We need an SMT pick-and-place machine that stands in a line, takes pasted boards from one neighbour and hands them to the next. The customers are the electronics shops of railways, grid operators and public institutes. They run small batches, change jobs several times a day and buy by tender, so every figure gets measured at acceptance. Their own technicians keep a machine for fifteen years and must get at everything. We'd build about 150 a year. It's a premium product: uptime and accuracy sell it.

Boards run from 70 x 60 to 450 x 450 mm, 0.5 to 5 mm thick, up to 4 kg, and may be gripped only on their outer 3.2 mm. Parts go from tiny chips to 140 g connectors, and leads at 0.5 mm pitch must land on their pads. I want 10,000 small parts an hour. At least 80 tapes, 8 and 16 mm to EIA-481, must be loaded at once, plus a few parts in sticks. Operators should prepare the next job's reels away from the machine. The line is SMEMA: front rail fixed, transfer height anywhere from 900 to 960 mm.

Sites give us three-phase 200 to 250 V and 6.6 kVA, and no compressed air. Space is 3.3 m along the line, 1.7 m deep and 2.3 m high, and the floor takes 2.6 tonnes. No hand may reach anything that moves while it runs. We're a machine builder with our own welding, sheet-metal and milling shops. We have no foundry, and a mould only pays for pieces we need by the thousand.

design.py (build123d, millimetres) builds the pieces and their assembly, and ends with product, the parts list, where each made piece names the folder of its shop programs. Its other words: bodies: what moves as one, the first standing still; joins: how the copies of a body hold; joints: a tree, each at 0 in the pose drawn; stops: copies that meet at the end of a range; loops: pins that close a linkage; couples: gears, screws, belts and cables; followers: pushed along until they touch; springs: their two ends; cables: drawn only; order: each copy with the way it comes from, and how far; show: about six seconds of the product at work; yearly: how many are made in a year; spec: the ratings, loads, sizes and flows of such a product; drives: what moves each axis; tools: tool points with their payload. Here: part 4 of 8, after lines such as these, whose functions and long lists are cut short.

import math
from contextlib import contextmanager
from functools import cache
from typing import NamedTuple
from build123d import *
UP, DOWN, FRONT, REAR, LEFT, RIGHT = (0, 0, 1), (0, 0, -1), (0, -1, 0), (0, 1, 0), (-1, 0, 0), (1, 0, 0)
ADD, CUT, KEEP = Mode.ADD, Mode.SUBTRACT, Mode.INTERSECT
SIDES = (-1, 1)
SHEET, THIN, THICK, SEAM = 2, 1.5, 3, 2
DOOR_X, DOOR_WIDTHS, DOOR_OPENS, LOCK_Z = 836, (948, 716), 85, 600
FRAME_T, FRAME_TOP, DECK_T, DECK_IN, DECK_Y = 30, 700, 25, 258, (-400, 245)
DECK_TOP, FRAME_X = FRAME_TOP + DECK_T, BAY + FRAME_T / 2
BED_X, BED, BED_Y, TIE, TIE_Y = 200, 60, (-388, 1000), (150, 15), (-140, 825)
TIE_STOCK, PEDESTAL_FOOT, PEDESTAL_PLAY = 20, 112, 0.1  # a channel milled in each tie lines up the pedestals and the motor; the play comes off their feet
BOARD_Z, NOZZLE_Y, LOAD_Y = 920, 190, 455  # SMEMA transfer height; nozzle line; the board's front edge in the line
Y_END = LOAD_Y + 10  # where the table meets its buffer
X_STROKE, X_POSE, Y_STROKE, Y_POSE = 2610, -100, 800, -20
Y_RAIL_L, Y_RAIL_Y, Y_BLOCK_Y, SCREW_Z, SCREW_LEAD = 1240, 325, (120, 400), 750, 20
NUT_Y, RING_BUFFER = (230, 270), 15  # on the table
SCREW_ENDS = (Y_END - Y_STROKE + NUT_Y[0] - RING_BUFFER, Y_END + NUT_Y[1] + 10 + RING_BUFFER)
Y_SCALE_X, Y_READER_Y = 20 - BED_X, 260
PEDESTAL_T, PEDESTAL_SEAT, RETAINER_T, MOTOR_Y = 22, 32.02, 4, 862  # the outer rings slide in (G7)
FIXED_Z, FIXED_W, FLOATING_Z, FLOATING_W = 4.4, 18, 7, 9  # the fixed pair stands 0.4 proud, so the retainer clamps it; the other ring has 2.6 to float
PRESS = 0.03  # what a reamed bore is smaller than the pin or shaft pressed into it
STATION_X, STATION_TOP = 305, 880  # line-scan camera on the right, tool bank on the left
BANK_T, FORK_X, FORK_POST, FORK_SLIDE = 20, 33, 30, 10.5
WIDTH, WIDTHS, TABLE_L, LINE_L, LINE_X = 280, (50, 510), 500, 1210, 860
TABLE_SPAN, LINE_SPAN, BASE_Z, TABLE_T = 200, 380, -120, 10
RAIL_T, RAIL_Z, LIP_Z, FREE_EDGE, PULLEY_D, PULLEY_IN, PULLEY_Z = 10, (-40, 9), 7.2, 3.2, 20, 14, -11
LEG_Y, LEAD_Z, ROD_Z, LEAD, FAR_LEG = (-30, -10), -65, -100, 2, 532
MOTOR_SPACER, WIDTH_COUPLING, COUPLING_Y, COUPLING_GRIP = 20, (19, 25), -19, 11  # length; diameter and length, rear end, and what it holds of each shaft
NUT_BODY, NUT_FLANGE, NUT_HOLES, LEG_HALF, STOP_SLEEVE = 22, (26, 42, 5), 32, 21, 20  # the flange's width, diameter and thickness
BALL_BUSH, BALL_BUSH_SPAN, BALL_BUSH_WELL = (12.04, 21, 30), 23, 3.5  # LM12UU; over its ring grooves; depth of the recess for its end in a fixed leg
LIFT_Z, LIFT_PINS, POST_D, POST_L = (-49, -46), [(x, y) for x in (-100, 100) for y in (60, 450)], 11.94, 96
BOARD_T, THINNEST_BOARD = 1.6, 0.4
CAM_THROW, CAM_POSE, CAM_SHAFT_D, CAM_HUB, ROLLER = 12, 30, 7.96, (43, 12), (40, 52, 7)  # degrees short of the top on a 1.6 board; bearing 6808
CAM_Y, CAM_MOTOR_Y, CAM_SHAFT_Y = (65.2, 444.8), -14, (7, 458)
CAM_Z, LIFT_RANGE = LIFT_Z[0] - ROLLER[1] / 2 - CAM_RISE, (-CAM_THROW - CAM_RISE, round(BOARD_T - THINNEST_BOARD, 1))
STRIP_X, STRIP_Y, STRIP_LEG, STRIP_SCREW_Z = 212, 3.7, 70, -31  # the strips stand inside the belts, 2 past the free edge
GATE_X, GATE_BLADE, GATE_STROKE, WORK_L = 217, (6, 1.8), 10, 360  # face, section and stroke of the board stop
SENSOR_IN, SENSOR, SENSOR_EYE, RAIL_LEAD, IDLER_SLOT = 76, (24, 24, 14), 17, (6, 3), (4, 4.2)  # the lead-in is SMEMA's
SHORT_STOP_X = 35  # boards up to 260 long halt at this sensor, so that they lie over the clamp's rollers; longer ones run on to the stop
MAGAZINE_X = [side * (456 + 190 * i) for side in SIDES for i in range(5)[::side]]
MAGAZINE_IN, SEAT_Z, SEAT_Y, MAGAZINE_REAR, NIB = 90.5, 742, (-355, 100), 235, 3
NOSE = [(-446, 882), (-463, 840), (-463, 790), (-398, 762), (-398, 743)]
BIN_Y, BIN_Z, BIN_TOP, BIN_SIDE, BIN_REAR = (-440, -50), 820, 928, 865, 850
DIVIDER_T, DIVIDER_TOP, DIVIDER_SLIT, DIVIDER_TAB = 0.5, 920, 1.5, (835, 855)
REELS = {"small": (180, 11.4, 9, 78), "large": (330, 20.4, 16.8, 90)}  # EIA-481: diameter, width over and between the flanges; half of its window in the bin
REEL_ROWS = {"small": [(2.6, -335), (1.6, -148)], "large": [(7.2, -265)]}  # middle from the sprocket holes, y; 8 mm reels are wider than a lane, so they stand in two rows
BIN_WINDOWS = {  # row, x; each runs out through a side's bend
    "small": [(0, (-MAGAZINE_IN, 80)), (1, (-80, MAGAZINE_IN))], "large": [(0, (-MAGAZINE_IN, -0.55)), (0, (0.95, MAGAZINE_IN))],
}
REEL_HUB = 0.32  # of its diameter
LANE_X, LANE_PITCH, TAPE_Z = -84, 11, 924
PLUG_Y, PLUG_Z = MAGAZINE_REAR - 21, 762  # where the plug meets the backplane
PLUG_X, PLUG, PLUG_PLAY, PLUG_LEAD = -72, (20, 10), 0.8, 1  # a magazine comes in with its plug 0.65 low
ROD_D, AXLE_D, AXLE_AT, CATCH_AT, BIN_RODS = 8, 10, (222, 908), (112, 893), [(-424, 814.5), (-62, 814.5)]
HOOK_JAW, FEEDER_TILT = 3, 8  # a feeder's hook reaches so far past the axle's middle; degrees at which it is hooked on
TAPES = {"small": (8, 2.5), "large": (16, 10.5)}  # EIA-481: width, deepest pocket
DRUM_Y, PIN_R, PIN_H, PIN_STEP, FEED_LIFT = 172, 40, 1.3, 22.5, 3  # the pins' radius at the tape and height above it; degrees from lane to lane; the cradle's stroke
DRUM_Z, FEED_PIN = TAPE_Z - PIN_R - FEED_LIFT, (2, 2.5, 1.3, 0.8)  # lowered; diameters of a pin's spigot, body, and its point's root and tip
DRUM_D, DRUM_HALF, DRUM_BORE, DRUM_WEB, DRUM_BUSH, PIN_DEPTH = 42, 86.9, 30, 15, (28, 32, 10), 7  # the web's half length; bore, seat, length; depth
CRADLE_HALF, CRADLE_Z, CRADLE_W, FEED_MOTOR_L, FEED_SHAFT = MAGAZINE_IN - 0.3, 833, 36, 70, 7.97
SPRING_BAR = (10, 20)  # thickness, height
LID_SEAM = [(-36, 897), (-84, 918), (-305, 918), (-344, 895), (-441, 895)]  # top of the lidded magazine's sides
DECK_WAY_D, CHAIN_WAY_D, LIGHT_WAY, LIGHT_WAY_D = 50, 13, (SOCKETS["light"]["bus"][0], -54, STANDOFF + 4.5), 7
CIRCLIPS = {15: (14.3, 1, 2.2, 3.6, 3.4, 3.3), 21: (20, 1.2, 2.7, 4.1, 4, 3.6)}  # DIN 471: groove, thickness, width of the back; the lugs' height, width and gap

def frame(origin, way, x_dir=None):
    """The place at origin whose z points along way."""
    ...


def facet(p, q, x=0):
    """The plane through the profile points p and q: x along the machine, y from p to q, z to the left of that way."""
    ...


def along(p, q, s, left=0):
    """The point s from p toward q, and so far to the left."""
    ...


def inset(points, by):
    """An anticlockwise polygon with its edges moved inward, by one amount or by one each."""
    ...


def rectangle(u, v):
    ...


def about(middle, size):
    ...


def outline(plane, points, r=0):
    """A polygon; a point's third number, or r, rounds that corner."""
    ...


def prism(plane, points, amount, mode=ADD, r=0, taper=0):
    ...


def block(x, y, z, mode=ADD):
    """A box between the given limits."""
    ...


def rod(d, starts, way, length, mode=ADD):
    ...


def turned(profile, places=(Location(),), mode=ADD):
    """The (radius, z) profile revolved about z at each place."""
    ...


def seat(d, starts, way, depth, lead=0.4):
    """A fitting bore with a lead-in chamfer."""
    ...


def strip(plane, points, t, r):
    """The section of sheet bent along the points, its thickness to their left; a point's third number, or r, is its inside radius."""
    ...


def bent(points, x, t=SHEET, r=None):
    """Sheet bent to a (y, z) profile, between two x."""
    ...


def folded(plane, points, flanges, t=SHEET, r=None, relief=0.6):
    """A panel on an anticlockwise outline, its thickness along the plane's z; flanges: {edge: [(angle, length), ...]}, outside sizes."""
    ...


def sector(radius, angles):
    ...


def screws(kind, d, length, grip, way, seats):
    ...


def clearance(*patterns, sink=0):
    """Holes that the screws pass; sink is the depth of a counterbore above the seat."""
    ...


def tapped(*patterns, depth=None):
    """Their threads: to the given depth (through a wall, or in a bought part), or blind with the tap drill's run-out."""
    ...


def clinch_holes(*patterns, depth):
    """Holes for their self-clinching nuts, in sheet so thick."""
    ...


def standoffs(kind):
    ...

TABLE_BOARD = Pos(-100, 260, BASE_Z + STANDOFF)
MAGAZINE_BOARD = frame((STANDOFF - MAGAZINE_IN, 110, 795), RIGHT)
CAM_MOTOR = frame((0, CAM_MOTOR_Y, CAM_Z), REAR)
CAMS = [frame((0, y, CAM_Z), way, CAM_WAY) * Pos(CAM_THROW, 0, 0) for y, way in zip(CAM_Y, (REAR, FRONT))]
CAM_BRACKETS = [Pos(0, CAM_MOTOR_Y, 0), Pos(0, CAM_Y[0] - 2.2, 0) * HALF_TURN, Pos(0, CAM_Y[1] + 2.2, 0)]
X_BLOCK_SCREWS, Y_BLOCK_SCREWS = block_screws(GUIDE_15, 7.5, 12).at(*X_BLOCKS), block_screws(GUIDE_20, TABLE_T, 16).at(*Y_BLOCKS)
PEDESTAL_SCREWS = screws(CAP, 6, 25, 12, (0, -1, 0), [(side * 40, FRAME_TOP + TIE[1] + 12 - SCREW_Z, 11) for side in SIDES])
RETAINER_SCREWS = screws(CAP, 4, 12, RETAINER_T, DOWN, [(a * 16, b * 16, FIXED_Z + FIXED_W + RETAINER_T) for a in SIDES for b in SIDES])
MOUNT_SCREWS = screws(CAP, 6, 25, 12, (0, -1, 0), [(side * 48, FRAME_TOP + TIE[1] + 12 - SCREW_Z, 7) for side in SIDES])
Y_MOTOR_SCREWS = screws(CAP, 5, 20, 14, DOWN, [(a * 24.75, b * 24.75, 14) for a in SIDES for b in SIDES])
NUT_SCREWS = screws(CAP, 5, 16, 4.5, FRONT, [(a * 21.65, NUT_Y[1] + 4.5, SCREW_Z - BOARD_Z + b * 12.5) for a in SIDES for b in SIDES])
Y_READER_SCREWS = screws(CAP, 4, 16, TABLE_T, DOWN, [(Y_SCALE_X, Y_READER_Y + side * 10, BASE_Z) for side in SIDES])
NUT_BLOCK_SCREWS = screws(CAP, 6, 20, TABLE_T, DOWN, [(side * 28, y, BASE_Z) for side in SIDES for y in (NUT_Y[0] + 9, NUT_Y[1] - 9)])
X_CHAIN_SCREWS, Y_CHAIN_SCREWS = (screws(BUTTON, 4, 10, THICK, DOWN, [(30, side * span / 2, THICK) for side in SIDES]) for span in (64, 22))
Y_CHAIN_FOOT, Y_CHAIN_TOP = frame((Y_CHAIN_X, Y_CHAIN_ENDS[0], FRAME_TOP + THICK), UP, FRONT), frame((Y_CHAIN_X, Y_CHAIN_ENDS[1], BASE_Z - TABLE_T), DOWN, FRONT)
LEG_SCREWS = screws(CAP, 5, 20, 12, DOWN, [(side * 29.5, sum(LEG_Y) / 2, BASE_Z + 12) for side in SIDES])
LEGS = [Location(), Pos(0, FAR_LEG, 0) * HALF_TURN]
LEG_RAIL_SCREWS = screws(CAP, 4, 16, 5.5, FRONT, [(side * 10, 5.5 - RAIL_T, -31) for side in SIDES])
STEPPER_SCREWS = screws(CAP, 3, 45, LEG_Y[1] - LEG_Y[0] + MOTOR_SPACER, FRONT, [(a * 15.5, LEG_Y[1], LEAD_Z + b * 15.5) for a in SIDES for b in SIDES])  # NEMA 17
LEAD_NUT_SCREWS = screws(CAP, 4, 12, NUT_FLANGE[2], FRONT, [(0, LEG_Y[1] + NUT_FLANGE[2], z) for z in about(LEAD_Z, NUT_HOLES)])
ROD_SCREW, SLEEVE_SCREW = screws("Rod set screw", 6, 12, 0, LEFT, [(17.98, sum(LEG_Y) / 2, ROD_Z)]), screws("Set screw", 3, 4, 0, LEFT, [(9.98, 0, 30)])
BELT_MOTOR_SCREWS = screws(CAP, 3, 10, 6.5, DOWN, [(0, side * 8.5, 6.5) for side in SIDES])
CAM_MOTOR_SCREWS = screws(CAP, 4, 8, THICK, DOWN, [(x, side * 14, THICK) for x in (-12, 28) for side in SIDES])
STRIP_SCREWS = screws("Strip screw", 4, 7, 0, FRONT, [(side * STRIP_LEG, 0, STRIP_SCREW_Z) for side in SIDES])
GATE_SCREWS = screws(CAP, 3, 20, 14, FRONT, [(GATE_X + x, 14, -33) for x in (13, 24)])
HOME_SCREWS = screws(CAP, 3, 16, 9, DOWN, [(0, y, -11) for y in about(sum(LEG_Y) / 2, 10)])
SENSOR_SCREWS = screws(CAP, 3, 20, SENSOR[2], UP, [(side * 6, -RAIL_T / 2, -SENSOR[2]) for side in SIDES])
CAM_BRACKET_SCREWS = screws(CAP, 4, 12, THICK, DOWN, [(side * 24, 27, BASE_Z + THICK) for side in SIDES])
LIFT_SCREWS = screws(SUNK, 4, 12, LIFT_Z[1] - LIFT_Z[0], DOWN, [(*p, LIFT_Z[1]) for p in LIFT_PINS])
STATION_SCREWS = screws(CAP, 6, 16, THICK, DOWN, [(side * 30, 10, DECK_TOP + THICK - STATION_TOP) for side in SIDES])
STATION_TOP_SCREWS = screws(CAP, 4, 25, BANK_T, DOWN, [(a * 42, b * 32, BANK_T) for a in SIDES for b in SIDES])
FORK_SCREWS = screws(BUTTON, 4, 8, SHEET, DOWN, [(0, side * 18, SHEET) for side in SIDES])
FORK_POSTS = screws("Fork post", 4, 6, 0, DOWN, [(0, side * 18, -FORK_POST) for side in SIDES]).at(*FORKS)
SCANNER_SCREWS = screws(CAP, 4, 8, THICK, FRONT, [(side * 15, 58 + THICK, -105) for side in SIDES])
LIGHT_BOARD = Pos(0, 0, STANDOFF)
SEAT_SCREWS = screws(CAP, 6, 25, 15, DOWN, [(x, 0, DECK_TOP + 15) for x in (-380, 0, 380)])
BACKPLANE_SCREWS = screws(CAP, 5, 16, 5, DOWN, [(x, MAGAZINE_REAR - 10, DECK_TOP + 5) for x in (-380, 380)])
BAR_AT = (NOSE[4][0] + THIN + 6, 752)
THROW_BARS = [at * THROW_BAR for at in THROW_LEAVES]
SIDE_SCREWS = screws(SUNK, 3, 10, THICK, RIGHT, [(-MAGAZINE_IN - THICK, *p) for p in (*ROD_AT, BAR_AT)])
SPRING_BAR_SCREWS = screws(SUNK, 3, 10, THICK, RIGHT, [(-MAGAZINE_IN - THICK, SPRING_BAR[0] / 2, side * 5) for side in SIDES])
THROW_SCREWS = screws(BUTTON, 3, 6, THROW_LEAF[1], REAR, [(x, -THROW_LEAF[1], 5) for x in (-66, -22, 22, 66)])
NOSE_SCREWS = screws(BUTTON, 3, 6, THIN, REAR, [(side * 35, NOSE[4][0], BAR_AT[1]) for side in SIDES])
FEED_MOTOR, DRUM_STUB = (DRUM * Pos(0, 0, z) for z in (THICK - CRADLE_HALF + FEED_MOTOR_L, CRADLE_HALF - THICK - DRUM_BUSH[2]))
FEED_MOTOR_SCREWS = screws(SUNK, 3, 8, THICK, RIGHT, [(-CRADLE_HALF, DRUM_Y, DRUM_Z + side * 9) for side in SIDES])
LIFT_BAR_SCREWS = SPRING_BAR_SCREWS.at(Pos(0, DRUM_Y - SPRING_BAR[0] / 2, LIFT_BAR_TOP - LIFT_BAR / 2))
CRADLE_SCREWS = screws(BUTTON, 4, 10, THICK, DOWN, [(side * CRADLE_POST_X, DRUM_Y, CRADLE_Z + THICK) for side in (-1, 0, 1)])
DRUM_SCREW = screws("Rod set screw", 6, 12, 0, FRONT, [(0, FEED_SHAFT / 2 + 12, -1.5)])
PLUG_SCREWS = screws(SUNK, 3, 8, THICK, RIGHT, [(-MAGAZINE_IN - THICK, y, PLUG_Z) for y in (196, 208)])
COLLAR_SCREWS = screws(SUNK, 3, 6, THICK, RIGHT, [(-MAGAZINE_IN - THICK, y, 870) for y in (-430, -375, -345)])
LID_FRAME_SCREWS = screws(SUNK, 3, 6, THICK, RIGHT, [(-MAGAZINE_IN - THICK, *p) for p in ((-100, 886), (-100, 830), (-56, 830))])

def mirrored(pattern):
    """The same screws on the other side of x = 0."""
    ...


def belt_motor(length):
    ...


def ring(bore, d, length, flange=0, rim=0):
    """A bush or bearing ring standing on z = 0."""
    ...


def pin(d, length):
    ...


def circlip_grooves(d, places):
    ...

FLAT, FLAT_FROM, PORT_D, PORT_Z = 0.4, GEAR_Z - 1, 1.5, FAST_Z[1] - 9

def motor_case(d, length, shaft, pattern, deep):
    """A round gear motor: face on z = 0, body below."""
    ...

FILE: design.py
# ---------------------------------------------------------------- stations on the nozzle line

@cache
def make_station_stand():
    with BuildPart() as stand:
        bent([(-15, DECK_TOP - STATION_TOP), (58 + THICK, DECK_TOP - STATION_TOP), (58 + THICK, 0), (-52, 0)], about(0, 94), THICK)
        prism(Plane.XY.offset(-THICK), rectangle(about(0, 30), about(0, 84)), THICK, CUT, r=4)
        clearance(STATION_SCREWS, SCANNER_SCREWS)
        tapped(standoffs("light").at(LIGHT_BOARD), depth=THICK)
        clinch_holes(STATION_TOP_SCREWS, depth=THICK)
        rod(11, [(p.position.X, p.position.Y, 0) for p in STATION_SCREWS.places], DOWN, THICK, CUT)  # the key reaches the foot's screws
    return stand.part


@cache
def make_scanner():
    with BuildPart() as camera:
        block(about(0, 46), (-28, 58), (-135, -80))
        rod(42, [(0, 0, -80)], UP, 50)
        tapped(SCANNER_SCREWS, depth=8)
    return camera.part


@cache
def make_light_housing():
    with BuildPart() as housing:
        prism(Plane.XY, rectangle(about(0, 94), about(0, 108)), BANK_T, r=4)
        prism(Plane.XY, rectangle(about(0, 77), about(0, 101)), 17, CUT, r=3.2)
        prism(Plane.XY, rectangle(about(0, 50), about(0, 86)), BANK_T, CUT, r=6)
        clearance(STATION_TOP_SCREWS)
        rod(LIGHT_WAY_D, [LIGHT_WAY], REAR, 4, CUT)  # the light's lead
    return housing.part


@cache
def make_tool_bank():
    with BuildPart() as bank:
        prism(Plane.XY, rectangle(about(0, 94), about(0, 100)), BANK_T, r=4)
        prism(Plane.XY, rectangle(about(0, 30), about(0, 84)), BANK_T, CUT, r=4)
        clearance(STATION_TOP_SCREWS)
        tapped(FORK_POSTS)
    return bank.part


@cache
def make_nozzle_fork():
    """The precision head lowers its nozzle through the middle, runs its neck into a slot and rises without it. The eight fast nozzles are changed by hand."""
    with BuildPart() as fork:
        prism(Plane.XY, rectangle(about(0, 31), about(0, 48)), SHEET, r=3)
        with BuildSketch():
            SlotCenterToCenter(2 * FORK_SLIDE, 6)
            Circle(6.5)
        extrude(amount=SHEET, mode=CUT)
        clearance(FORK_SCREWS)
    return fork.part


@cache
def make_reject_bin():
    with BuildPart() as cup:
        prism(Plane.XY.offset(-30), rectangle(about(0, 29), about(0, 83)), 50, r=4)
        prism(Plane.XY.offset(BANK_T), rectangle(about(0, 35), about(0, 94)), 2, r=4)
        prism(Plane.XY.offset(-28), rectangle(about(0, 25), about(0, 79)), 50, CUT, r=2)
    return cup.part


# ---------------------------------------------------------------- Y axis and table

def pedestal_outline(half, top):
    base, ear = FRAME_TOP + TIE[1] - SCREW_Z, (PEDESTAL_FOOT - PEDESTAL_PLAY) / 2
    return [(-ear, base), (ear, base), (ear, base + 12), (half, base + 12, 4), (half, top, 3), (-half, top, 3), (-half, base + 12, 4), (-ear, base + 12)]


@cache
def make_bearing_pedestal():
    """z runs away from the screw's thread."""
    with BuildPart() as pedestal:
        prism(Plane.XY, pedestal_outline(28, 28), PEDESTAL_T)
        seat(PEDESTAL_SEAT, [(0, 0, PEDESTAL_T)], DOWN, PEDESTAL_T - FIXED_Z)
        rod(26, [(0, 0, 0)], UP, PEDESTAL_T, CUT)
        clearance(PEDESTAL_SCREWS)
        tapped(RETAINER_SCREWS)
    return pedestal.part


@cache
def make_bearing_retainer():
    with BuildPart() as retainer:
        prism(Plane.XY.offset(FIXED_Z + FIXED_W), rectangle(about(0, 46), about(0, 46)), RETAINER_T, r=5)
        rod(27, [(0, 0, FIXED_Z + FIXED_W)], UP, RETAINER_T, CUT)
        clearance(RETAINER_SCREWS)
    return retainer.part


@cache
def make_motor_mount():
    with BuildPart() as mount:
        prism(Plane.XY, pedestal_outline(36, 32), 14)
        seat(50, [(0, 0, 0)], UP, 14)
        clearance(MOUNT_SCREWS, Y_MOTOR_SCREWS)
    return mount.part


@cache
def make_y_motor():
    with BuildPart() as motor:
        prism(Plane.XY.offset(-112), rectangle(about(0, 60), about(0, 60)), 112, r=5)
        rod(49.96, [(0, 0, 0)], UP, 3)
        block((30, 42), about(0, 20), (-100, -60))
        rod(14.06, [(0, 0, -8)], UP, 11, CUT)
        tapped(Y_MOTOR_SCREWS, depth=8)
    return motor.part


SCREW_L = SCREW_ENDS[1] - SCREW_ENDS[0] + FIXED_Z + FLOATING_Z


@cache
def make_ball_screw():
    """z runs forward from the fixed bearing's shoulder."""
    with BuildPart() as screw:
        turned([(0, -60), (6, -60), (6, -40), (7.5, -40), (7.5, 0), (10, 0), (10, SCREW_L), (7.5, SCREW_L), (7.5, SCREW_L + 13), (0, SCREW_L + 13)])
        circlip_grooves(15, [Pos(0, 0, SCREW_L + FLOATING_W)])
    return screw.part


@cache
def make_ball_nut():
    with BuildPart() as ball_nut:
        rod(62, [(0, NUT_Y[1], SCREW_Z - BOARD_Z)], REAR, 10)
        block((-40, 40), (0, 500), about(SCREW_Z - BOARD_Z, 46), KEEP)
        rod(38.97, [(0, NUT_Y[1], SCREW_Z - BOARD_Z)], FRONT, 37)
        rod(20, [(0, 0, SCREW_Z - BOARD_Z)], REAR, 500, CUT)
        clearance(NUT_SCREWS, sink=10 - NUT_SCREWS.grip)
    return ball_nut.part


@cache
def make_nut_block():
    with BuildPart() as housing:
        prism(Plane.XZ.offset(-NUT_Y[1]), [(-36, SCREW_Z - BOARD_Z - 26, 8), (36, SCREW_Z - BOARD_Z - 26, 8), (36, BASE_Z - TABLE_T), (-36, BASE_Z - TABLE_T)], NUT_Y[1] - NUT_Y[0])
        seat(39, [(0, NUT_Y[1], SCREW_Z - BOARD_Z)], FRONT, NUT_Y[1] - NUT_Y[0])
        tapped(NUT_SCREWS, NUT_BLOCK_SCREWS)
    return housing.part


@cache
def make_coupling():
    with BuildPart() as coupling:
        bellows = [p for k in range(4) for p in ((12, 13 + 4 * k), (15, 15 + 4 * k))]
        turned([(6, 0), (16, 0), (16, 12), *bellows, (16, 28), (16, 40), (7, 40), (7, 19), (6, 19)])
    return coupling.part


@cache
def make_y_scale():
    with BuildPart() as scale_tape:
        block(about(Y_SCALE_X, 12), about(Y_END - Y_STROKE / 2 + Y_READER_Y, Y_STROKE + 50), (FRAME_TOP + BED, FRAME_TOP + BED + 0.5))
    return scale_tape.part


@cache
def make_y_reader():
    with BuildPart() as reader:
        block(about(Y_SCALE_X, 16), about(Y_READER_Y, 40), (FRAME_TOP + BED + 1.3 - BOARD_Z, BASE_Z - TABLE_T))
        tapped(Y_READER_SCREWS, depth=7)
    return reader.part


@cache
def make_table_plate():
    with BuildPart() as plate:
        face = Plane.XY.offset(BASE_Z - TABLE_T)
        prism(face, rectangle(about(0, 484), (LEG_Y[0] - 4, FAR_LEG - LEG_Y[0] + 4)), TABLE_T, r=8)
        for y in ((105, 190), (330, 405)):
            prism(face, rectangle(about(0, 290), y), TABLE_T, CUT, r=15)
        for cam in CAMS:  # the rollers dip into these
            prism(face, rectangle(about(0, 56), about((cam * Pos(0, 0, CAM_HUB[1] + ROLLER[2] / 2)).position.Y, 13)), TABLE_T, CUT, r=5)
        rod(16, [(*p, BASE_Z) for p in LIFT_PINS], DOWN, TABLE_T, CUT)
        clearance(Y_BLOCK_SCREWS, NUT_BLOCK_SCREWS, Y_READER_SCREWS)
        tapped(LEG_SCREWS.at(*[Pos(side * TABLE_SPAN, 0, 0) * leg for side in SIDES for leg in LEGS]), CAM_BRACKET_SCREWS.at(*CAM_BRACKETS), Y_CHAIN_SCREWS.at(Y_CHAIN_TOP), standoffs("node").at(TABLE_BOARD), depth=TABLE_T)
    return plate.part


def cam_bracket(bore, width, top, *patterns):
    with BuildPart() as bracket:
        bent([(0, CAM_Z + top), (0, BASE_Z), (36, BASE_Z)], about(0, width), THICK)
        rod(bore, [(0, 0, CAM_Z)], REAR, THICK, CUT)
        clearance(CAM_BRACKET_SCREWS, *patterns)
    return bracket.part


@cache
def make_cam_bracket():
    return cam_bracket(16.2, 72, 21, CAM_MOTOR_SCREWS.at(CAM_BRACKETS[0].inverse() * CAM_MOTOR))


@cache
def make_shaft_bracket():
    return cam_bracket(12 - PRESS, 60, 12)


CAM_MOTOR_L, CAM_MOTOR_T = 105, 36


@cache
def make_clamp_motor():
    with BuildPart() as case:
        prism(Plane.XY.offset(-CAM_MOTOR_T), rectangle((-20, 38), about(0, 40)), CAM_MOTOR_T, r=4)
        rod(31, [(38, 0, -CAM_MOTOR_T / 2)], RIGHT, CAM_MOTOR_L - 38)
        rod(16, [(0, 0, 0)], UP, 2.5)
        rod(8.06, [(0, 0, -8)], UP, 10.5, CUT)
        tapped(CAM_MOTOR_SCREWS, depth=7)
    return case.part


CAM_FLATS = [about(y - side * CAM_HUB[1] / 2, 8) for y, side in zip(CAM_Y, SIDES)]


@cache
def make_cam_shaft():
    """z is the table's y; the flats line the two eccentrics up."""
    with BuildPart() as shaft:
        rod(CAM_SHAFT_D, [(0, 0, CAM_SHAFT_Y[0])], UP, CAM_SHAFT_Y[1] - CAM_SHAFT_Y[0])
        for z in CAM_FLATS:
            block((FLAT - CAM_SHAFT_D / 2, -5), (-5, 5), z, CUT)
    return shaft.part


CAM_SCREW = screws("Cam screw", 4, 6, 0, RIGHT, [(FLAT - CAM_SHAFT_D / 2 - CAM_THROW - 6, 0, CAM_HUB[1] / 2)])


def cam_disc():
    (hub, shoulder), seat_r, end = CAM_HUB, ROLLER[0] / 2 + 0.005, CAM_HUB[1] + ROLLER[2]
    with BuildPart() as disc:
        turned([(0, 0), (hub / 2 - 0.5, 0), (hub / 2, 0.5), (hub / 2, shoulder), (seat_r, shoulder), (seat_r, end - 0.5), (seat_r - 0.5, end), (0, end)])
    return disc.part


def cam_blank():
    with BuildPart() as cam:
        add(cam_disc())
        rod(8, [(-CAM_THROW, 0, 0)], UP, CAM_HUB[1] + ROLLER[2], CUT)
    return cam.part


@cache
def make_clamp_cam():
    """Carries a ball bearing under the lift plate; its screw bears on the shaft's flat."""
    with BuildPart() as cam:
        add(cam_blank())
        rod(CAM_SCREW.d, [(-CAM_THROW, 0, CAM_HUB[1] / 2)], LEFT, CAM_HUB[0], CUT)
    return cam.part

@cache
def make_lift_plate():
    with BuildPart() as plate:
        prism(Plane.XY.offset(LIFT_Z[0]), rectangle(about(0, 320), (-4, WIDTHS[1] + 4)), LIFT_Z[1] - LIFT_Z[0], r=10)
        prism(Plane.XY.offset(LIFT_Z[0]), rectangle(about(SHORT_STOP_X, SENSOR[0] + 6), (-RAIL_T, SENSOR[1] + 3)), LIFT_Z[1] - LIFT_Z[0], CUT, r=4)  # passes the front rail's sensor
        clearance(LIFT_SCREWS)
    return plate.part


@cache
def make_lift_post():
    with BuildPart() as post:
        turned([(0, -POST_L), (POST_D / 2 - 1, -POST_L), (POST_D / 2, 1 - POST_L), (POST_D / 2, -0.4), (POST_D / 2 - 0.4, 0), (0, 0)])
        tapped(LIFT_SCREWS._replace(places=[Pos(0, 0, LIFT_SCREWS.grip)]))
    return post.part


@cache
def make_support_pin():
    height = LIP_Z - BOARD_T - LIFT_Z[1]
    with BuildPart() as support:
        turned([(5.03, 0), (8.6, 0), (9, 0.4), (9, 24), (5, 30), (5, height - 4), (3, height), (0, height), (0, 3), (5.03, 3)])
    return support.part


@cache
def make_work_board():
    with BuildPart() as board:
        block(about(0, WORK_L), (0.2, WIDTH - 0.2), (LIP_Z - BOARD_T, LIP_Z))
        with Locations((0, WIDTH / 2, LIP_Z + 0.7)):
            with GridLocations(84, 84, 4, 3):
                Box(20, 20, 1.4)
    return board.part


# ---------------------------------------------------------------- conveyors

RAIL_SECTION = [(-RAIL_T, RAIL_Z[0]), (0, RAIL_Z[0]), (0, -5), (FREE_EDGE, -5), (FREE_EDGE, -1.1), (0, -1.1), (0, LIP_Z), (FREE_EDGE, LIP_Z), (FREE_EDGE, RAIL_Z[1]), (-RAIL_T, RAIL_Z[1])]
IDLER_AXLE = screws("Idler axle", 4, 16, 0, DOWN, [(0, 0, 0)])


def idler_place(length):
    return frame((PULLEY_IN - length / 2, 0, PULLEY_Z), REAR)


def sensor_place(length, side):
    return Pos(SHORT_STOP_X if (length, side) == (TABLE_L, "front") else length / 2 - SENSOR_IN, 0, RAIL_Z[0])


def rail_stock(length):
    with BuildPart() as extrusion:
        prism(Plane.YZ.offset(-length / 2), RAIL_SECTION, length)
    return extrusion.part


def conveyor_rail(length, span, *patterns):
    run, depth = RAIL_LEAD
    with BuildPart() as rail:
        add(rail_stock(length))
        for side in SIDES:  # the belt's ledge ends short of the pulleys, and the guide wall opens to a lead-in
            block((side * (length / 2 - 2 * PULLEY_IN - 2), side * length / 2), (0, 5), (-6, 0), CUT)
            prism(Plane.XY.offset(-2), [(side * length / 2, -depth), (side * length / 2, 2 * depth), (side * (length / 2 - 3 * run), 2 * depth)], RAIL_Z[1] + 2, CUT)
        rod(4.6, [belt_motor(length).position], REAR, RAIL_T, CUT)
        with BuildSketch(Plane(idler_place(length))):  # the idler is drawn along this slot to tension the belt
            SlotCenterToCenter(*IDLER_SLOT)
        extrude(amount=-RAIL_T, mode=CUT)
        for pattern in (BELT_MOTOR_SCREWS.at(belt_motor(length)), LEG_RAIL_SCREWS.at(*[Pos(side * span, 0, 0) for side in SIDES])):
            clearance(pattern, sink=RAIL_T - pattern.grip)
        tapped(SENSOR_SCREWS.at(sensor_place(length, "rear")))
        if length == TABLE_L:
            tapped(SENSOR_SCREWS.at(sensor_place(length, "front")))
        tapped(*patterns, depth=RAIL_T)
    return rail.part


@cache
def make_table_rail():
    return conveyor_rail(TABLE_L, TABLE_SPAN, STRIP_SCREWS, GATE_SCREWS)


@cache
def make_clamp_strip():
    """Stands on the lift plate, and presses the board's edge under the rail's lip."""
    top, low, face = LIP_Z - BOARD_T, -15, Plane.XZ.offset(-STRIP_Y - THIN)
    half = [(STRIP_LEG - 12, low, 3), (STRIP_LEG - 12, LIFT_Z[1], 3), (STRIP_LEG + 12, LIFT_Z[1], 3), (STRIP_LEG + 12, low, 3), (STRIP_X, low, 3), (STRIP_X, top, 3)]
    with BuildPart() as clamp:
        prism(face, half + [(-x, z, r) for x, z, r in half[::-1]], THIN)
        with BuildSketch(face):
            with Locations(*[(side * STRIP_LEG, STRIP_SCREW_Z - sum(LIFT_RANGE) / 2) for side in SIDES]):
                SlotCenterToCenter(LIFT_RANGE[1] - LIFT_RANGE[0] + 1, 6.4, rotation=90)
        extrude(amount=THIN, mode=CUT)
    return clamp.part


@cache
def make_strip_spacer():
    return ring(6.1, 14, STRIP_Y - 0.05)


@cache
def make_line_rail():
    return conveyor_rail(LINE_L, LINE_SPAN)


def belt_pulley(bore):
    with BuildPart() as pulley:
        turned([(bore / 2, 0.2), (PULLEY_D / 2, 0.2), (PULLEY_D / 2, 3.5), (PULLEY_D / 2 + 0.7, 3.9), (PULLEY_D / 2 + 0.7, 5.2), (bore / 2, 5.2)])
    return pulley.part


@cache
def make_drive_pulley():
    return belt_pulley(4 - PRESS)


@cache
def make_idler_pulley():
    return belt_pulley(6)


@cache
def shoulder_screw(length):
    with BuildPart() as axle:
        turned([(0, -length), (2, -length), (2, 0), (2.97, 0), (2.97, 5.4), (4.5, 5.4), (4.5, 8), (0, 8)])
        with BuildSketch(Plane.XY.offset(8)):
            RegularPolygon(1.5, 6, major_radius=False)
        extrude(amount=-2, mode=CUT)
    return axle.part


@cache
def make_belt(centres, width):
    with BuildPart() as belt:
        with BuildSketch():
            SlotCenterToCenter(centres, PULLEY_D + 2)
            SlotCenterToCenter(centres, PULLEY_D, mode=CUT)
        extrude(amount=width)
    return belt.part


@cache
def make_gear_motor():
    return motor_case(25, 45, 4, BELT_MOTOR_SCREWS, 4.5)


@cache
def make_board_sensor():
    """Hangs under the rail; its eye looks up 12 inside the clamp strip."""
    width, reach, height = SENSOR
    with BuildPart() as sensor:
        block(about(0, width), (1 - RAIL_T, reach), (-height, 0))
        rod(8, [(0, SENSOR_EYE, 0)], DOWN, 1, CUT)
        clearance(SENSOR_SCREWS)
    return sensor.part


@cache
def make_width_sensor():
    """On a far leg; it finds the sliding rail's back near the greatest width."""
    with BuildPart() as sensor:
        block(about(0, 12), LEG_Y, (-20, -11))
        block(about(0, 12), (LEG_Y[1], FAR_LEG - WIDTHS[1] - RAIL_T - 1), (-18, -11))
        clearance(HOME_SCREWS)
    return sensor.part


def gate_blade(play, stroke, mode):
    x, y = about(GATE_X + GATE_BLADE[0] / 2, GATE_BLADE[0] + play), STRIP_Y + THIN / 2
    block(x, about(y, GATE_BLADE[1] + play), (-38, 5), mode)
    block(x, about(y, 6 + play), (-42 - stroke, -38), mode)


@cache
def make_board_stop():
    with BuildPart() as case:
        block((GATE_X - 2, GATE_X + 29), (0, GATE_SCREWS.grip), (-56, -25))
        gate_blade(0.1, GATE_STROKE, CUT)
        clearance(GATE_SCREWS)
    return case.part


@cache
def make_board_stop_blade():
    with BuildPart() as blade:
        gate_blade(0, 0, ADD)
    return blade.part


@cache
def make_fixed_leg():
    """A set screw clamps the guide rod; the motor's coupling turns in the counterbore, where a key reaches it from the side."""
    t, ear, well = LEG_Y[1] - LEG_Y[0], BASE_Z + 12, COUPLING_Y + 1
    with BuildPart() as leg:
        prism(Plane.XZ.offset(-LEG_Y[1]), [(-36, BASE_Z), (36, BASE_Z), (36, ear), (LEG_HALF, ear, 4.25), (LEG_HALF, -20, 3), (-LEG_HALF, -20, 3), (-LEG_HALF, ear, 4.25), (-36, ear)], t)
        seat(12, [(0, LEG_Y[1], LEAD_Z), (0, LEG_Y[1] - BALL_BUSH_WELL, ROD_Z)], FRONT, t)
        rod(22.2, [(0, LEG_Y[0], LEAD_Z)], REAR, well - LEG_Y[0], CUT)
        rod(22.2, [(0, LEG_Y[1], ROD_Z)], FRONT, BALL_BUSH_WELL, CUT)
        rod(4.5, [(LEG_HALF, COUPLING_Y - 4, LEAD_Z)], LEFT, 12, CUT)
        rod(ROD_SCREW.d, [(LEG_HALF, sum(LEG_Y) / 2, ROD_Z)], LEFT, 17, CUT)
        clearance(LEG_SCREWS, STEPPER_SCREWS)
        tapped(LEG_RAIL_SCREWS, HOME_SCREWS)
    return leg.part


@cache
def make_motor_spacer():  # NEMA 17
    with BuildPart() as spacer:
        prism(Plane.XY, rectangle(about(0, 2 * LEG_HALF), about(0, 2 * LEG_HALF)), MOTOR_SPACER, r=4)
        seat(22.2, [(0, 0, 0)], UP, MOTOR_SPACER)
        rod(4.5, [(LEG_HALF, 0, MOTOR_SPACER / 2)], LEFT, 12, CUT)  # for the coupling's key
        clearance(STEPPER_SCREWS.at(STEPPER.inverse()))
    return spacer.part


@cache
def make_width_coupling():
    """z is the section's y."""
    (d, length), bores = WIDTH_COUPLING, (2.5, 3.98)
    front, middle = COUPLING_Y - length, COUPLING_Y - length / 2
    with BuildPart() as coupling:
        turned([(bores[0], front), (d / 2, front), (d / 2, COUPLING_Y), (bores[1], COUPLING_Y), (bores[1], middle), (bores[0], middle)])
    return coupling.part


@cache
def make_lead_nut():
    (width, d, t), face = NUT_FLANGE, (0, LEG_Y[1], LEAD_Z)
    with BuildPart() as nut:
        rod(d, [face], REAR, t)
        block(about(0, width), (LEG_Y[1], LEG_Y[1] + t), about(LEAD_Z, d + 2), KEEP)
        rod(NUT_BODY - 0.06, [face], FRONT, LEG_Y[1] - LEG_Y[0])
        rod(10, [(0, LEG_Y[0], LEAD_Z)], REAR, LEG_Y[1] - LEG_Y[0] + t, CUT)
        clearance(LEAD_NUT_SCREWS)
    return nut.part


@cache
def make_sliding_leg():
    t = LEG_Y[1] - LEG_Y[0]
    with BuildPart() as leg:
        prism(Plane.XZ.offset(-LEG_Y[1]), rectangle((-18, 18), (ROD_Z - 13.5, -20)), t, r=4)
        seat(NUT_BODY, [(0, LEG_Y[1], LEAD_Z)], FRONT, t)
        seat(21, [(0, LEG_Y[1], ROD_Z)], FRONT, t)
        tapped(LEG_RAIL_SCREWS, LEAD_NUT_SCREWS)
    return leg.part


BALL_BUSH_Y = -sum(LEG_Y) / 2 - BALL_BUSH[2] / 2  # its front end, from the board's rear edge
BALL_BUSH_CLIPS = [frame((0, 0, BALL_BUSH[2] / 2 + side * (BALL_BUSH_SPAN / 2 - CIRCLIPS[BALL_BUSH[1]][1] - 0.1)), (0, 0, side)) for side in SIDES]


@cache
def make_ball_bush():
    """A circlip on either side of the sliding leg keeps it in its seat."""
    with BuildPart() as bush:
        add(ring(*BALL_BUSH))
        circlip_grooves(BALL_BUSH[1], BALL_BUSH_CLIPS)
    return bush.part


@cache
def make_lead_screw():
    """z is the section's y; the coupling grips its front journal."""
    end, near, far = COUPLING_Y - COUPLING_GRIP, LEG_Y[1] + 2.05, FAR_LEG - LEG_Y[1] - 2.05
    with BuildPart() as screw:
        turned([(0, end), (3.6, end), (3.98, end + 0.4), (3.98, near), (5, near), (5, far), (3.98, far), (3.98, FAR_LEG + 47), (0, FAR_LEG + 47)])
    return screw.part


PULLEY_SCREW = screws("Set screw", 3, 4, 0, LEFT, [(7.98, 0, 12.5)])


@cache
def make_link_pulley():
    with BuildPart() as pulley:
        turned([(4, 0), (12, 0), (12, 1), (PULLEY_D / 2, 1), (PULLEY_D / 2, 8), (12, 8), (12, 9), (8, 9), (8, 16), (4, 16)])
        rod(PULLEY_SCREW.d, [(9, 0, 12.5)], LEFT, 6, CUT)
    return pulley.part


def width_stop_blank():
    length, r = WIDTHS[0] + BALL_BUSH_Y - LEG_Y[1] + BALL_BUSH_WELL, STOP_SLEEVE / 2
    with BuildPart() as sleeve:
        turned([(6.03, 0), (r - 0.4, 0), (r, 0.4), (r, length - 0.4), (r - 0.4, length), (6.03, length)])
    return sleeve.part


@cache
def make_width_stop():
    with BuildPart() as sleeve:
        add(width_stop_blank())
        rod(SLEEVE_SCREW.d, [SLEEVE_SCREW.places[0].position + (1, 0, 0)], LEFT, 6, CUT)
    return sleeve.part


STEPPER = frame((0, LEG_Y[0] - MOTOR_SPACER, LEAD_Z), REAR)


@cache
def make_stepper():  # NEMA 17
    with BuildPart() as motor:
        prism(Plane.XY.offset(-38), rectangle(about(0, 42), about(0, 42)), 38, r=4)
        rod(22, [(0, 0, 0)], UP, 2)
        rod(5.06, [(0, 0, -8)], UP, 10, CUT)
        tapped(STEPPER_SCREWS.at(STEPPER.inverse()), depth=6)
    return motor.part


# ---------------------------------------------------------------- magazines

@cache
def make_magazine_seat():
    pitch = MAGAZINE_X[1] - MAGAZINE_X[0]
    with BuildPart() as bar:
        block(about(0, 5 * pitch), about(0, 30), (DECK_TOP, SEAT_Z + 5))
        with Locations((0, 0, SEAT_Z + 5)):
            with GridLocations(pitch, 1, 6, 1):
                Box(pitch - 2 * MAGAZINE_IN + 0.4, 30, 10, mode=CUT)
        clearance(SEAT_SCREWS, sink=7)
    return bar.part


@cache
def make_backplane():
    """Its contacts float, and each socket has a funnel: a plug finds it from 2.5 off its place."""
    with BuildPart() as backplane:
        block(about(0, 940), about(MAGAZINE_REAR - 10, 22), (DECK_TOP, DECK_TOP + 5))
        for x in MAGAZINE_X[:5]:
            mouth, opening = Plane((x + DOOR_X + PLUG_X, PLUG_Y, PLUG_Z), x_dir=RIGHT, z_dir=REAR), inset(rectangle(*(about(0, s) for s in PLUG)), -PLUG_PLAY)
            block(about(mouth.origin.X, 30), about(MAGAZINE_REAR - 10, 22), (DECK_TOP, 774))
            prism(mouth, opening, 8, CUT)
            prism(mouth, inset(opening, -PLUG_LEAD), PLUG_LEAD, CUT, taper=45)
        block((455, 470), about(MAGAZINE_REAR - 10, 22), (DECK_TOP, 760))
        clearance(BACKPLANE_SCREWS)
    return backplane.part


@cache
def make_magazine_plug():
    with BuildPart() as plug:
        block((-MAGAZINE_IN, -58), (190, PLUG_Y), about(PLUG_Z, 16))
        block(about(PLUG_X, PLUG[0]), (PLUG_Y, PLUG_Y + 7), about(PLUG_Z, PLUG[1]))
        chamfer(plug.faces().sort_by(Axis.Y)[-1].edges(), PLUG_LEAD)
        tapped(PLUG_SCREWS, depth=6)
    return plug.part


def magazine_side(side, lidded=False):
    """The nib on its lower edge rides over the front seat and drops behind it: the magazine is lifted by the nose to come out."""
    catch = SEAT_Y[0] + 15.3
    nib = [(catch, SEAT_Z), (catch, SEAT_Z - NIB), (catch + 6, SEAT_Z - NIB), (catch + 18, SEAT_Z)]
    x = side * MAGAZINE_IN - THICK * (side < 0)
    flip = mirrored if side > 0 else lambda pattern: pattern
    top = [(LID_SEAM[0][0], NOSE[0][1]), *LID_SEAM] if lidded else NOSE[:1]
    with BuildPart() as plate:
        prism(Plane.YZ.offset(x), [(NOSE[4][0], SEAT_Z), *nib, (MAGAZINE_REAR, SEAT_Z, 6), (MAGAZINE_REAR, 918, 6), (130, 918), (60, NOSE[0][1]), *top, *NOSE[1:4]], THICK)
        clearance(flip(SIDE_SCREWS), flip(COLLAR_SCREWS), flip(SPRING_BAR_SCREWS.at(*THROW_BARS)))
        if lidded:
            clearance(flip(LID_FRAME_SCREWS))
        else:
            clearance(flip(LIFT_BAR_SCREWS))
        if side < 0:
            clearance(PLUG_SCREWS)
            tapped(standoffs("node").at(MAGAZINE_BOARD), depth=THICK)
    return plate.part


@cache
def make_left_magazine_side():
    return magazine_side(-1)


@cache
def make_right_magazine_side():
    return magazine_side(1)


@cache
def make_left_lidded_side():
    return magazine_side(-1, lidded=True)


@cache
def make_right_lidded_side():
    return magazine_side(1, lidded=True)


def magazine_front(slots):
    with BuildPart() as front:
        bent(NOSE, about(0, 2 * MAGAZINE_IN - 0.4), THIN)
        with BuildSketch(Plane.XZ.offset(-NOSE[1][0])):
            with Locations((0, 817)):
                with GridLocations(168 / (slots - 1), 1, slots, 1):
                    RectangleRounded(6, 26, 1)
        extrude(amount=-THIN, mode=CUT)
        prism(facet(NOSE[0], NOSE[1]), rectangle(about(-60, 20), about(22, 6)), THIN, CUT, r=1)  # the keypad's tail
        clearance(NOSE_SCREWS)
    return front.part


@cache
def make_magazine_front():
    return magazine_front(2)


@cache
def make_slotted_magazine_front():
    return magazine_front(10)


def end_threads(y, z):
    pattern = SIDE_SCREWS._replace(places=[frame((-MAGAZINE_IN - THICK, y, z), LEFT)])
    tapped(pattern, mirrored(pattern))


@cache
def make_magazine_rod():
    with BuildPart() as axle:
        rod(ROD_D, [(-MAGAZINE_IN, 0, 0)], RIGHT, 2 * MAGAZINE_IN)
        end_threads(0, 0)
    return axle.part


GROOVE, GROOVE_X = 2.2, [LANE_X - 3 + LANE_PITCH * i for i in range(16)]


@cache
def make_feeder_axle():
    """Each groove locates a feeder's wall."""
    with BuildPart() as axle:
        rod(AXLE_D, [(-MAGAZINE_IN, 0, 0)], RIGHT, 2 * MAGAZINE_IN)
        turned(rectangle((ROD_D / 2, AXLE_D), about(0, GROOVE)), [frame((x, 0, 0), RIGHT) for x in GROOVE_X], CUT)
        end_threads(0, 0)
    return axle.part


@cache
def make_magazine_bar():
    with BuildPart() as bar:
        block(about(0, 2 * MAGAZINE_IN), about(BAR_AT[0], 12), about(BAR_AT[1], 12))
        end_threads(*BAR_AT)
        tapped(NOSE_SCREWS)
    return bar.part


@cache
def make_spring_bar():
    """Carries a leaf of a stick magazine's tray."""
    with BuildPart() as bar:
        block(about(0, 2 * MAGAZINE_IN), (0, SPRING_BAR[0]), about(0, SPRING_BAR[1]))
        tapped(SPRING_BAR_SCREWS, mirrored(SPRING_BAR_SCREWS))
        tapped(THROW_SCREWS, depth=SPRING_BAR[0])
    return bar.part


KEYPAD = Location(facet(NOSE[1], NOSE[0])) * Pos(0, math.dist(*NOSE[:2]) / 2, 0)


@cache
def make_keypad():
    with BuildPart() as keypad:
        prism(Plane.XY, rectangle(about(0, 178), about(0, 42)), 1, r=2)
        with BuildSketch(Plane.XY.offset(1)):
            with Locations((-58, 6), (26, 6)):
                with GridLocations(12, 11, 4, 2):
                    Rectangle(10, 9)
            with Locations((66, -9)):
                Circle(4)
        extrude(amount=0.8)
    return keypad.part


@cache
def make_release_key():
    with BuildPart() as key:
        with BuildSketch(Plane.XY.offset(1)):
            with Locations((-4, -11)):
                Ellipse(17, 8)
        extrude(amount=1.5)
    return key.part


def lanes(size):
    return [LANE_X + LANE_PITCH * i for i in range(0, 16, 1 if size == "small" else 2)]


DIVIDER_X = [x + sum(middle for middle, _ in REEL_ROWS["small"]) / 2 + 1.5 * LANE_PITCH for x in lanes("large")[:-1]]


def reel_bin(size):
    """A box whose sides carry it from rod to rod. The reels stand in a window of its floor, between dividers that give way for reels up to 22.4 wide."""
    low, half = BIN_Z - THIN, REELS[size][3]
    walls = {edge: [(90, top - low)] for edge, top in enumerate((BIN_TOP, BIN_SIDE, BIN_REAR, BIN_SIDE))}
    with BuildPart() as tray:
        folded(Plane.XY.offset(low), rectangle(about(0, 2 * MAGAZINE_IN - 0.6), BIN_Y), walls, THIN)
        for row, x in BIN_WINDOWS[size]:
            block(x, about(REEL_ROWS[size][row][1], 2 * half), (low, BIN_Z + 8), CUT)
        for x in DIVIDER_X:
            block(about(x, DIVIDER_SLIT), (BIN_Y[0], BIN_Y[0] + THIN), (DIVIDER_TAB[0] - 0.5, DIVIDER_TAB[1] + 4), CUT)
            block(about(x, DIVIDER_SLIT), (BIN_Y[1] - THIN, BIN_Y[1]), (DIVIDER_TAB[0] - 0.5, BIN_REAR), CUT)
        with Locations(*[(side * 64, BIN_Y[0], z) for side in SIDES for z in (902, 918)]):
            Box(42, 2 * THIN + 1, 4, mode=CUT)
    return tray.part


@cache
def make_small_reel_bin():
    return reel_bin("small")


@cache
def make_large_reel_bin():
    return reel_bin("large")


@cache
def make_bin_divider():
    """Its tab goes into the bin's front wall, and its heel drops in front of the rear one."""
    (front, rear), (low, high) = BIN_Y, DIVIDER_TAB
    nose, tail = front + THIN + 0.3, rear - THIN - 0.3
    hook = [(tail - 5, BIN_Z), (tail - 5, low - 3), (tail, low - 3), (tail, low), (rear + 4, low), (rear + 4, DIVIDER_TOP, 20)]
    tab = [(nose, DIVIDER_TOP, 20), (nose, high), (front - 1, high), (front - 1, low), (nose, low)]
    with BuildPart() as divider:
        prism(Plane.YZ.offset(-DIVIDER_T / 2), [(nose, BIN_Z + 3), (nose + 3, BIN_Z), *hook, *tab], DIVIDER_T)
    return divider.part


@cache
def make_label():
    with BuildPart() as label:
        prism(Plane.XY, rectangle(about(0, 74), about(0, 33)), 12, r=4)
        prism(Plane.XY.offset(11), rectangle(about(-3, 52), about(0, 22)), 1, CUT)
    return label.part


@cache
def make_label_display():
    with BuildPart() as display:
        prism(Plane.XY.offset(11), rectangle(about(-3, 51.8), about(0, 21.8)), 0.8)
    return display.part


def reel_place(size, row):
    """The middle of a reel that stands in its window; x = 0 is the line of the sprocket holes."""
    d, _, _, half = REELS[size]
    return frame((*REEL_ROWS[size][row], BIN_Z + math.sqrt(d * d / 4 - half * half)), RIGHT)


@cache
def make_spool(size, row=0):
    r, out, inside = (s / 2 for s in REELS[size][:3])
    hub, at = REEL_HUB * r, reel_place(size, row)
    with BuildPart() as spool:
        turned([(6.5, -out), (r, -out), (r, -inside), (hub, -inside), (hub, inside), (r, inside), (r, out), (6.5, out)], [at])
        with BuildSketch(Plane(at)):
            with PolarLocations(0.56 * r, 3, start_angle=50):
                RectangleRounded(0.3 * r, 0.5 * r, 0.08 * r)
            with PolarLocations(0.62 * r, 3, start_angle=110):
                SlotOverall(0.3 * r, 0.06 * r)
        extrude(amount=out, both=True, mode=CUT)
    return spool.part


@cache
def make_tape(size, looped=False, row=0):
    """The wound tape, and its end led to the feeder's mouth."""
    (d, _, inside, _), width, (x, y, z) = REELS[size], TAPES[size][0], reel_place(size, row).position
    left, pack, mouth = max(x - inside / 2, FEEDER_WALL[1] + 0.1), 0.4 * d, (CATCH_AT[0] - 8, PLOUGH_Z - 0.8)
    path = [(y - pack + 3, z), (y - pack - 6, z + 95), (y + 20, z + 140), (y + 250, TAPE_Z + 30)] if looped else [(y - 30, z + pack - 10), (y + 20, z + pack + 4)]
    with BuildPart() as tape:
        turned(rectangle((REEL_HUB * d / 2, pack), (0, width)), [frame((left, y, z), RIGHT)])
        extrude(strip(Plane.YZ.offset(left), [*path, (mouth[0] - 30, mouth[1]), (mouth[0] + 12, mouth[1])], 0.8, 60), width, dir=RIGHT)
    return tape.part


@cache
def make_small_reel(looped=False, row=0):
    with BuildPart() as reel:
        add([make_spool("small", row), make_tape("small", looped, row)])
    return reel.part


FEEDER_WALL, PLOUGH_T, PLOUGH_Z, PLOUGH_R, PLOUGH_BEVEL = (-4, -2), 0.3, TAPE_Z + 1, 0.5, 20
WING_X = 1.2  # EIA-481: the cover film's near seam lies 1 from the sprocket holes, and the pockets begin past 1.5
LEAF_T, LEAF_FREE = 0.3, 7  # degrees that the tape spring is bent further than it sits: it presses with 0.65 N
LEAF_FOOT, LEAF_TAB, LEAF_TAB_H, PLOUGH_TAB = (122, 140), (122, 136), 9, (20, 5.2)  # ends in y; the tabs that lie on the wall
STAKE_D, STAKE_HOLE, STAKE_HEAD = 1.6, 1.7, (3, 0.7)


def feeder_floor(size):
    """Its top, which clears the deepest pocket, and half of its gap for the feed pin."""
    top = TAPE_Z - TAPES[size][1] - 0.5
    return top, round(math.sqrt((PIN_R + 2.5) ** 2 - (top - 2 - DRUM_Z - FEED_LIFT) ** 2))


def plough_roof(size):
    """Its two ends in y, and its top, which clears the upright film."""
    width = TAPES[size][0]
    end = NOZZLE_Y - 3 * width / 8
    return (end - 13, end - 2), PLOUGH_Z + width - 1.5


def stakes(size):
    """The studs on the feeder's wall: two for the plough's tab, two for the spring's."""
    (roof, top), floor = plough_roof(size), feeder_floor(size)[0]
    return [(FEEDER_WALL[1], roof[0] - s, top - PLOUGH_TAB[1] / 2) for s in (9, 17)], [(FEEDER_WALL[1], y, floor - 6) for y in about(sum(LEAF_TAB) / 2, 7.5)]


def feeder(size, staked=True):
    """A side wall with handle, latch legs and a hook that opens to the rear; ledges are the tape's floor, and stiffen the handle. The legs spread 0.7 over the rod, at 1.1% strain.
    The hook's jaw lies under the axle, and holds the feeder down when the feed pin presses on the tape.
    Four moulded studs locate the plough and the tape spring, and are headed over them with a hot tool."""
    (cy, cz), (ay, az), face, (floor, gap) = CATCH_AT, AXLE_AT, Plane.YZ.offset(FEEDER_WALL[0]), feeder_floor(size)
    leg = [(2.5, 4), (2.5, 13), (4, 13), (4, -1), (3.3, -2.4), (3.3, -3.4), (5, -8), (6.5, -8), (6.5, 13)]
    latch = [along(CATCH_AT, AXLE_AT, side * u, v) for side in SIDES for u, v in leg[::side]]  # its mouth faces the way that the feeder swings
    handle = [(cy - 32, TAPE_Z + 5), (cy - 32, floor - 4), (cy - 8, floor - 4)]
    apron = [(LEAF_TAB[0] - 1, cz + 13), (LEAF_TAB[0] - 1, cz + 10), (LEAF_TAB[1] + 1, cz + 10)]
    arch = [*apron, (cy + 34, cz + 17), (ay - 28, cz + 17), (ay - 16, az - 7)]
    roof, top = plough_roof(size)
    back = [(ay + HOOK_JAW, az - 7), (ay + HOOK_JAW, az), (ay + 9, az), (ay + 9, TAPE_Z + 3), (NOZZLE_Y - 4, TAPE_Z + 3), (roof[1], top), (roof[0] - PLOUGH_TAB[0], top)]
    studs, (head, height) = sum(stakes(size), []), STAKE_HEAD
    with BuildPart() as body:
        prism(face, handle + latch + arch + back, 2)
        with BuildSketch(face):
            with Locations((ay + 6, az)):
                SlotCenterToCenter(12, ROD_D + 0.05)
        extrude(amount=2, mode=CUT)
        for y in ((cy - 31, LEAF_TAB[0] - 1), (LEAF_TAB[1] + 1, DRUM_Y - gap), (DRUM_Y + gap, ay - 8)):
            prism(face.offset(2), rectangle(y, (floor - 2, floor)), TAPES[size][0] + 0.5, taper=0.6)
        prism(face.offset(2), rectangle((cy + 18, ay - 18), (PLOUGH_Z, PLOUGH_Z + 1.2)), 1.2, taper=0.6)  # the lip that keeps the tape on the pins
        if staked:
            rod(STAKE_D, studs, RIGHT, PLOUGH_T)
            rod(head, [Vector(stud) + (PLOUGH_T, 0, 0) for stud in studs], RIGHT, height)
        else:
            rod(STAKE_D, studs, RIGHT, PLOUGH_T + height * (head / STAKE_D) ** 2)
    return body.part


@cache
def make_narrow_feeder():  # EIA-481, 8 mm tape
    return feeder("small")


@cache
def make_wide_feeder():  # EIA-481, 16 mm tape
    return feeder("large")


def plough(size):
    """Its tongue runs under the cover film and parts the far seam with a ground edge. The other edge sweeps across and rises into a wing,
    which stands the film upright on its near seam. The film passes under the roof, and the wing's tail keeps it aside beyond the pick point;
    the plate keeps the pockets shut up to there."""
    wall, width, (roof, top), bend = FEEDER_WALL[1], TAPES[size][0], plough_roof(size), PLOUGH_R + PLOUGH_T
    middle, far, end, tail = width / 2 - 0.5, wall + width + 0.5, roof[1] + 2, NOZZLE_Y + width / 2
    foot = roof[0] - 2 * (top - PLOUGH_Z - 2 * bend)
    sweep, tip = foot - 3, min(foot - 3 - 1.5 * width, roof[0] - PLOUGH_TAB[0] - 8 - width)  # the grinding wheel passes ahead of the tab
    edge = [(middle + 0.8, tip), (far, tip + width)]
    with BuildPart() as blade:
        extrude(strip(Plane.XZ.offset(-end), [(WING_X, PLOUGH_Z + 1), (WING_X, PLOUGH_Z), (WING_X + 1, PLOUGH_Z)], PLOUGH_T, PLOUGH_R), end - sweep, dir=FRONT)
        axis = Plane((WING_X + bend, sweep, PLOUGH_Z + bend), x_dir=DOWN, z_dir=REAR)
        add(Solid.extrude_linear_with_rotation(outline(axis, sector(1.5, (0, 120))).face(), axis.origin, (0, foot - sweep, 0), 90), mode=CUT)
        block((WING_X, WING_X + bend), (sweep, end), (PLOUGH_Z, PLOUGH_Z + bend), KEEP)
        prism(Plane.XY.offset(PLOUGH_Z), [(WING_X + bend, sweep), (middle - 0.8, tip, 0.6), *edge, (far, end), (WING_X + bend, end)], PLOUGH_T)
        low, rim = PLOUGH_Z + bend, PLOUGH_Z + 2.5
        wing = [(foot, low), (end, low), (end, low + 0.4), (tail, low + 0.4), (tail, rim), (end, rim), (roof[1], top - bend), (roof[0], top - bend)]
        prism(Plane.YZ.offset(WING_X), wing, PLOUGH_T)
        arch = [(WING_X + PLOUGH_T, top - bend), (WING_X + PLOUGH_T, top), (wall, top), (wall, top - PLOUGH_TAB[1])]
        extrude(strip(Plane.XZ.offset(-roof[1]), arch, PLOUGH_T, PLOUGH_R), roof[1] - roof[0], dir=FRONT)
        nose, neck, hem = roof[0] - PLOUGH_TAB[0], top - bend - 0.4, top - PLOUGH_TAB[1]
        prism(Plane.YZ.offset(wall), [(nose, hem), (roof[0], hem), (roof[0], neck), (roof[0] - 2, neck), (roof[0] - 4, top), (nose, top)], PLOUGH_T)
        rod(STAKE_HOLE, stakes(size)[0], RIGHT, PLOUGH_T, CUT)
    return blade.part, edge


def ground_plough(size):
    blank, (a, b) = plough(size)
    way, start = (Vector(*b) - Vector(*a)).normalized(), along(a, b, -2)
    with BuildPart() as blade:
        add(blank)
        wedge = [(0, 0), (PLOUGH_T / math.tan(math.radians(PLOUGH_BEVEL)), PLOUGH_T), (0, PLOUGH_T)]
        prism(Plane((*start, PLOUGH_Z), x_dir=Vector(UP).cross(way), z_dir=way), wedge, math.dist(a, b) + 6, CUT)
    return blade.part


@cache
def make_narrow_plough():
    return ground_plough("small")


@cache
def make_wide_plough():
    return ground_plough("large")

def tape_spring(size):
    """Presses the tape up against the plough, whatever the depth of its pockets."""
    floor, middle = feeder_floor(size)[0], TAPES[size][0] / 2 - 0.5
    lean = (middle - 2.5 - FEEDER_WALL[1]) * math.tan(math.radians(0.6))
    with BuildPart() as leaf:
        bent([*[(y, floor - lean) for y in LEAF_FOOT], (176, PLOUGH_Z - LEAF_T), (NOZZLE_Y + 5, PLOUGH_Z - LEAF_T)], about(middle, 5), LEAF_T, 3)
        tab = [(FEEDER_WALL[1] + LEAF_T, floor - LEAF_TAB_H), (FEEDER_WALL[1] + LEAF_T, floor - lean), (middle, floor - lean)]
        extrude(strip(Plane.XZ.offset(-LEAF_TAB[1]), tab, LEAF_T, 6 * LEAF_T), LEAF_TAB[1] - LEAF_TAB[0], dir=FRONT)
        rod(STAKE_HOLE, stakes(size)[1], RIGHT, LEAF_T, CUT)
    return leaf.part


@cache
def make_narrow_tape_spring():
    return tape_spring("small")


@cache
def make_wide_tape_spring():
    return tape_spring("large")


def pin_places(size):
    """On the drum: each lane's pin stands a step further round than its left neighbour's."""
    return [Rot(0, 0, PIN_STEP * (x - LANE_X) / LANE_PITCH) * frame((0, DRUM_D / 2, x), REAR) for x in lanes(size)]


def drum_blank():
    r, (_, bush, deep) = DRUM_D / 2, DRUM_BUSH
    half = [(4, DRUM_WEB), (DRUM_BORE / 2, DRUM_WEB), (DRUM_BORE / 2, DRUM_HALF - deep), (bush / 2, DRUM_HALF - deep), (bush / 2, DRUM_HALF), (r - 0.4, DRUM_HALF), (r, DRUM_HALF - 0.4)]
    with BuildPart() as drum:
        turned(half + [(radius, -z) for radius, z in half[::-1]])
    return drum.part


@cache
def make_pin_drum():
    """The feed motor lies inside it, and drives its web."""
    r = (FEED_PIN[0] - PRESS) / 2
    with BuildPart() as drum:
        add(drum_blank())
        turned([(0, 1), (r, 1), (r, -PIN_DEPTH), (0, -PIN_DEPTH - 0.6 * r)], pin_places("small"), CUT)
        rod(DRUM_SCREW.d, [(0, 0, DRUM_SCREW.places[0].position.Z)], REAR, DRUM_D, CUT)
    return drum.part


@cache
def make_feed_pin():  # EIA-481: 1.5 mm sprocket holes
    (spigot, body, root, tip), top = (d / 2 for d in FEED_PIN), PIN_R + PIN_H - DRUM_D / 2
    with BuildPart() as tooth:
        turned([(0, -4), (spigot - 0.2, -4), (spigot, -3.8), (spigot, 0), (body, 0), (body, top - 4), (root, top - 2.5), (root, top - 0.8), (tip, top), (0, top)])
    return tooth.part


@cache
def make_drum_stub():
    with BuildPart() as stub:
        add(pin(DRUM_BUSH[0] - 0.06, DRUM_BUSH[2]))
        tapped(mirrored(FEED_MOTOR_SCREWS).at(DRUM_STUB.inverse()), depth=DRUM_BUSH[2])
    return stub.part


@cache
def make_drum_cradle():
    top, (front, rear) = DRUM_Z + 16, about(DRUM_Y, CRADLE_W)
    with BuildPart() as cradle:
        extrude(strip(Plane.XZ.offset(-rear), [(-CRADLE_HALF, top), (-CRADLE_HALF, CRADLE_Z), (CRADLE_HALF, CRADLE_Z), (CRADLE_HALF, top)], THICK, 4), CRADLE_W, dir=FRONT)
        block((-CRADLE_HALF, THICK - CRADLE_HALF), (front, DRUM_Y - 7), about(DRUM_Z, 5), CUT)  # the motor's lead
        clearance(CRADLE_SCREWS, FEED_MOTOR_SCREWS, mirrored(FEED_MOTOR_SCREWS))
    return cradle.part
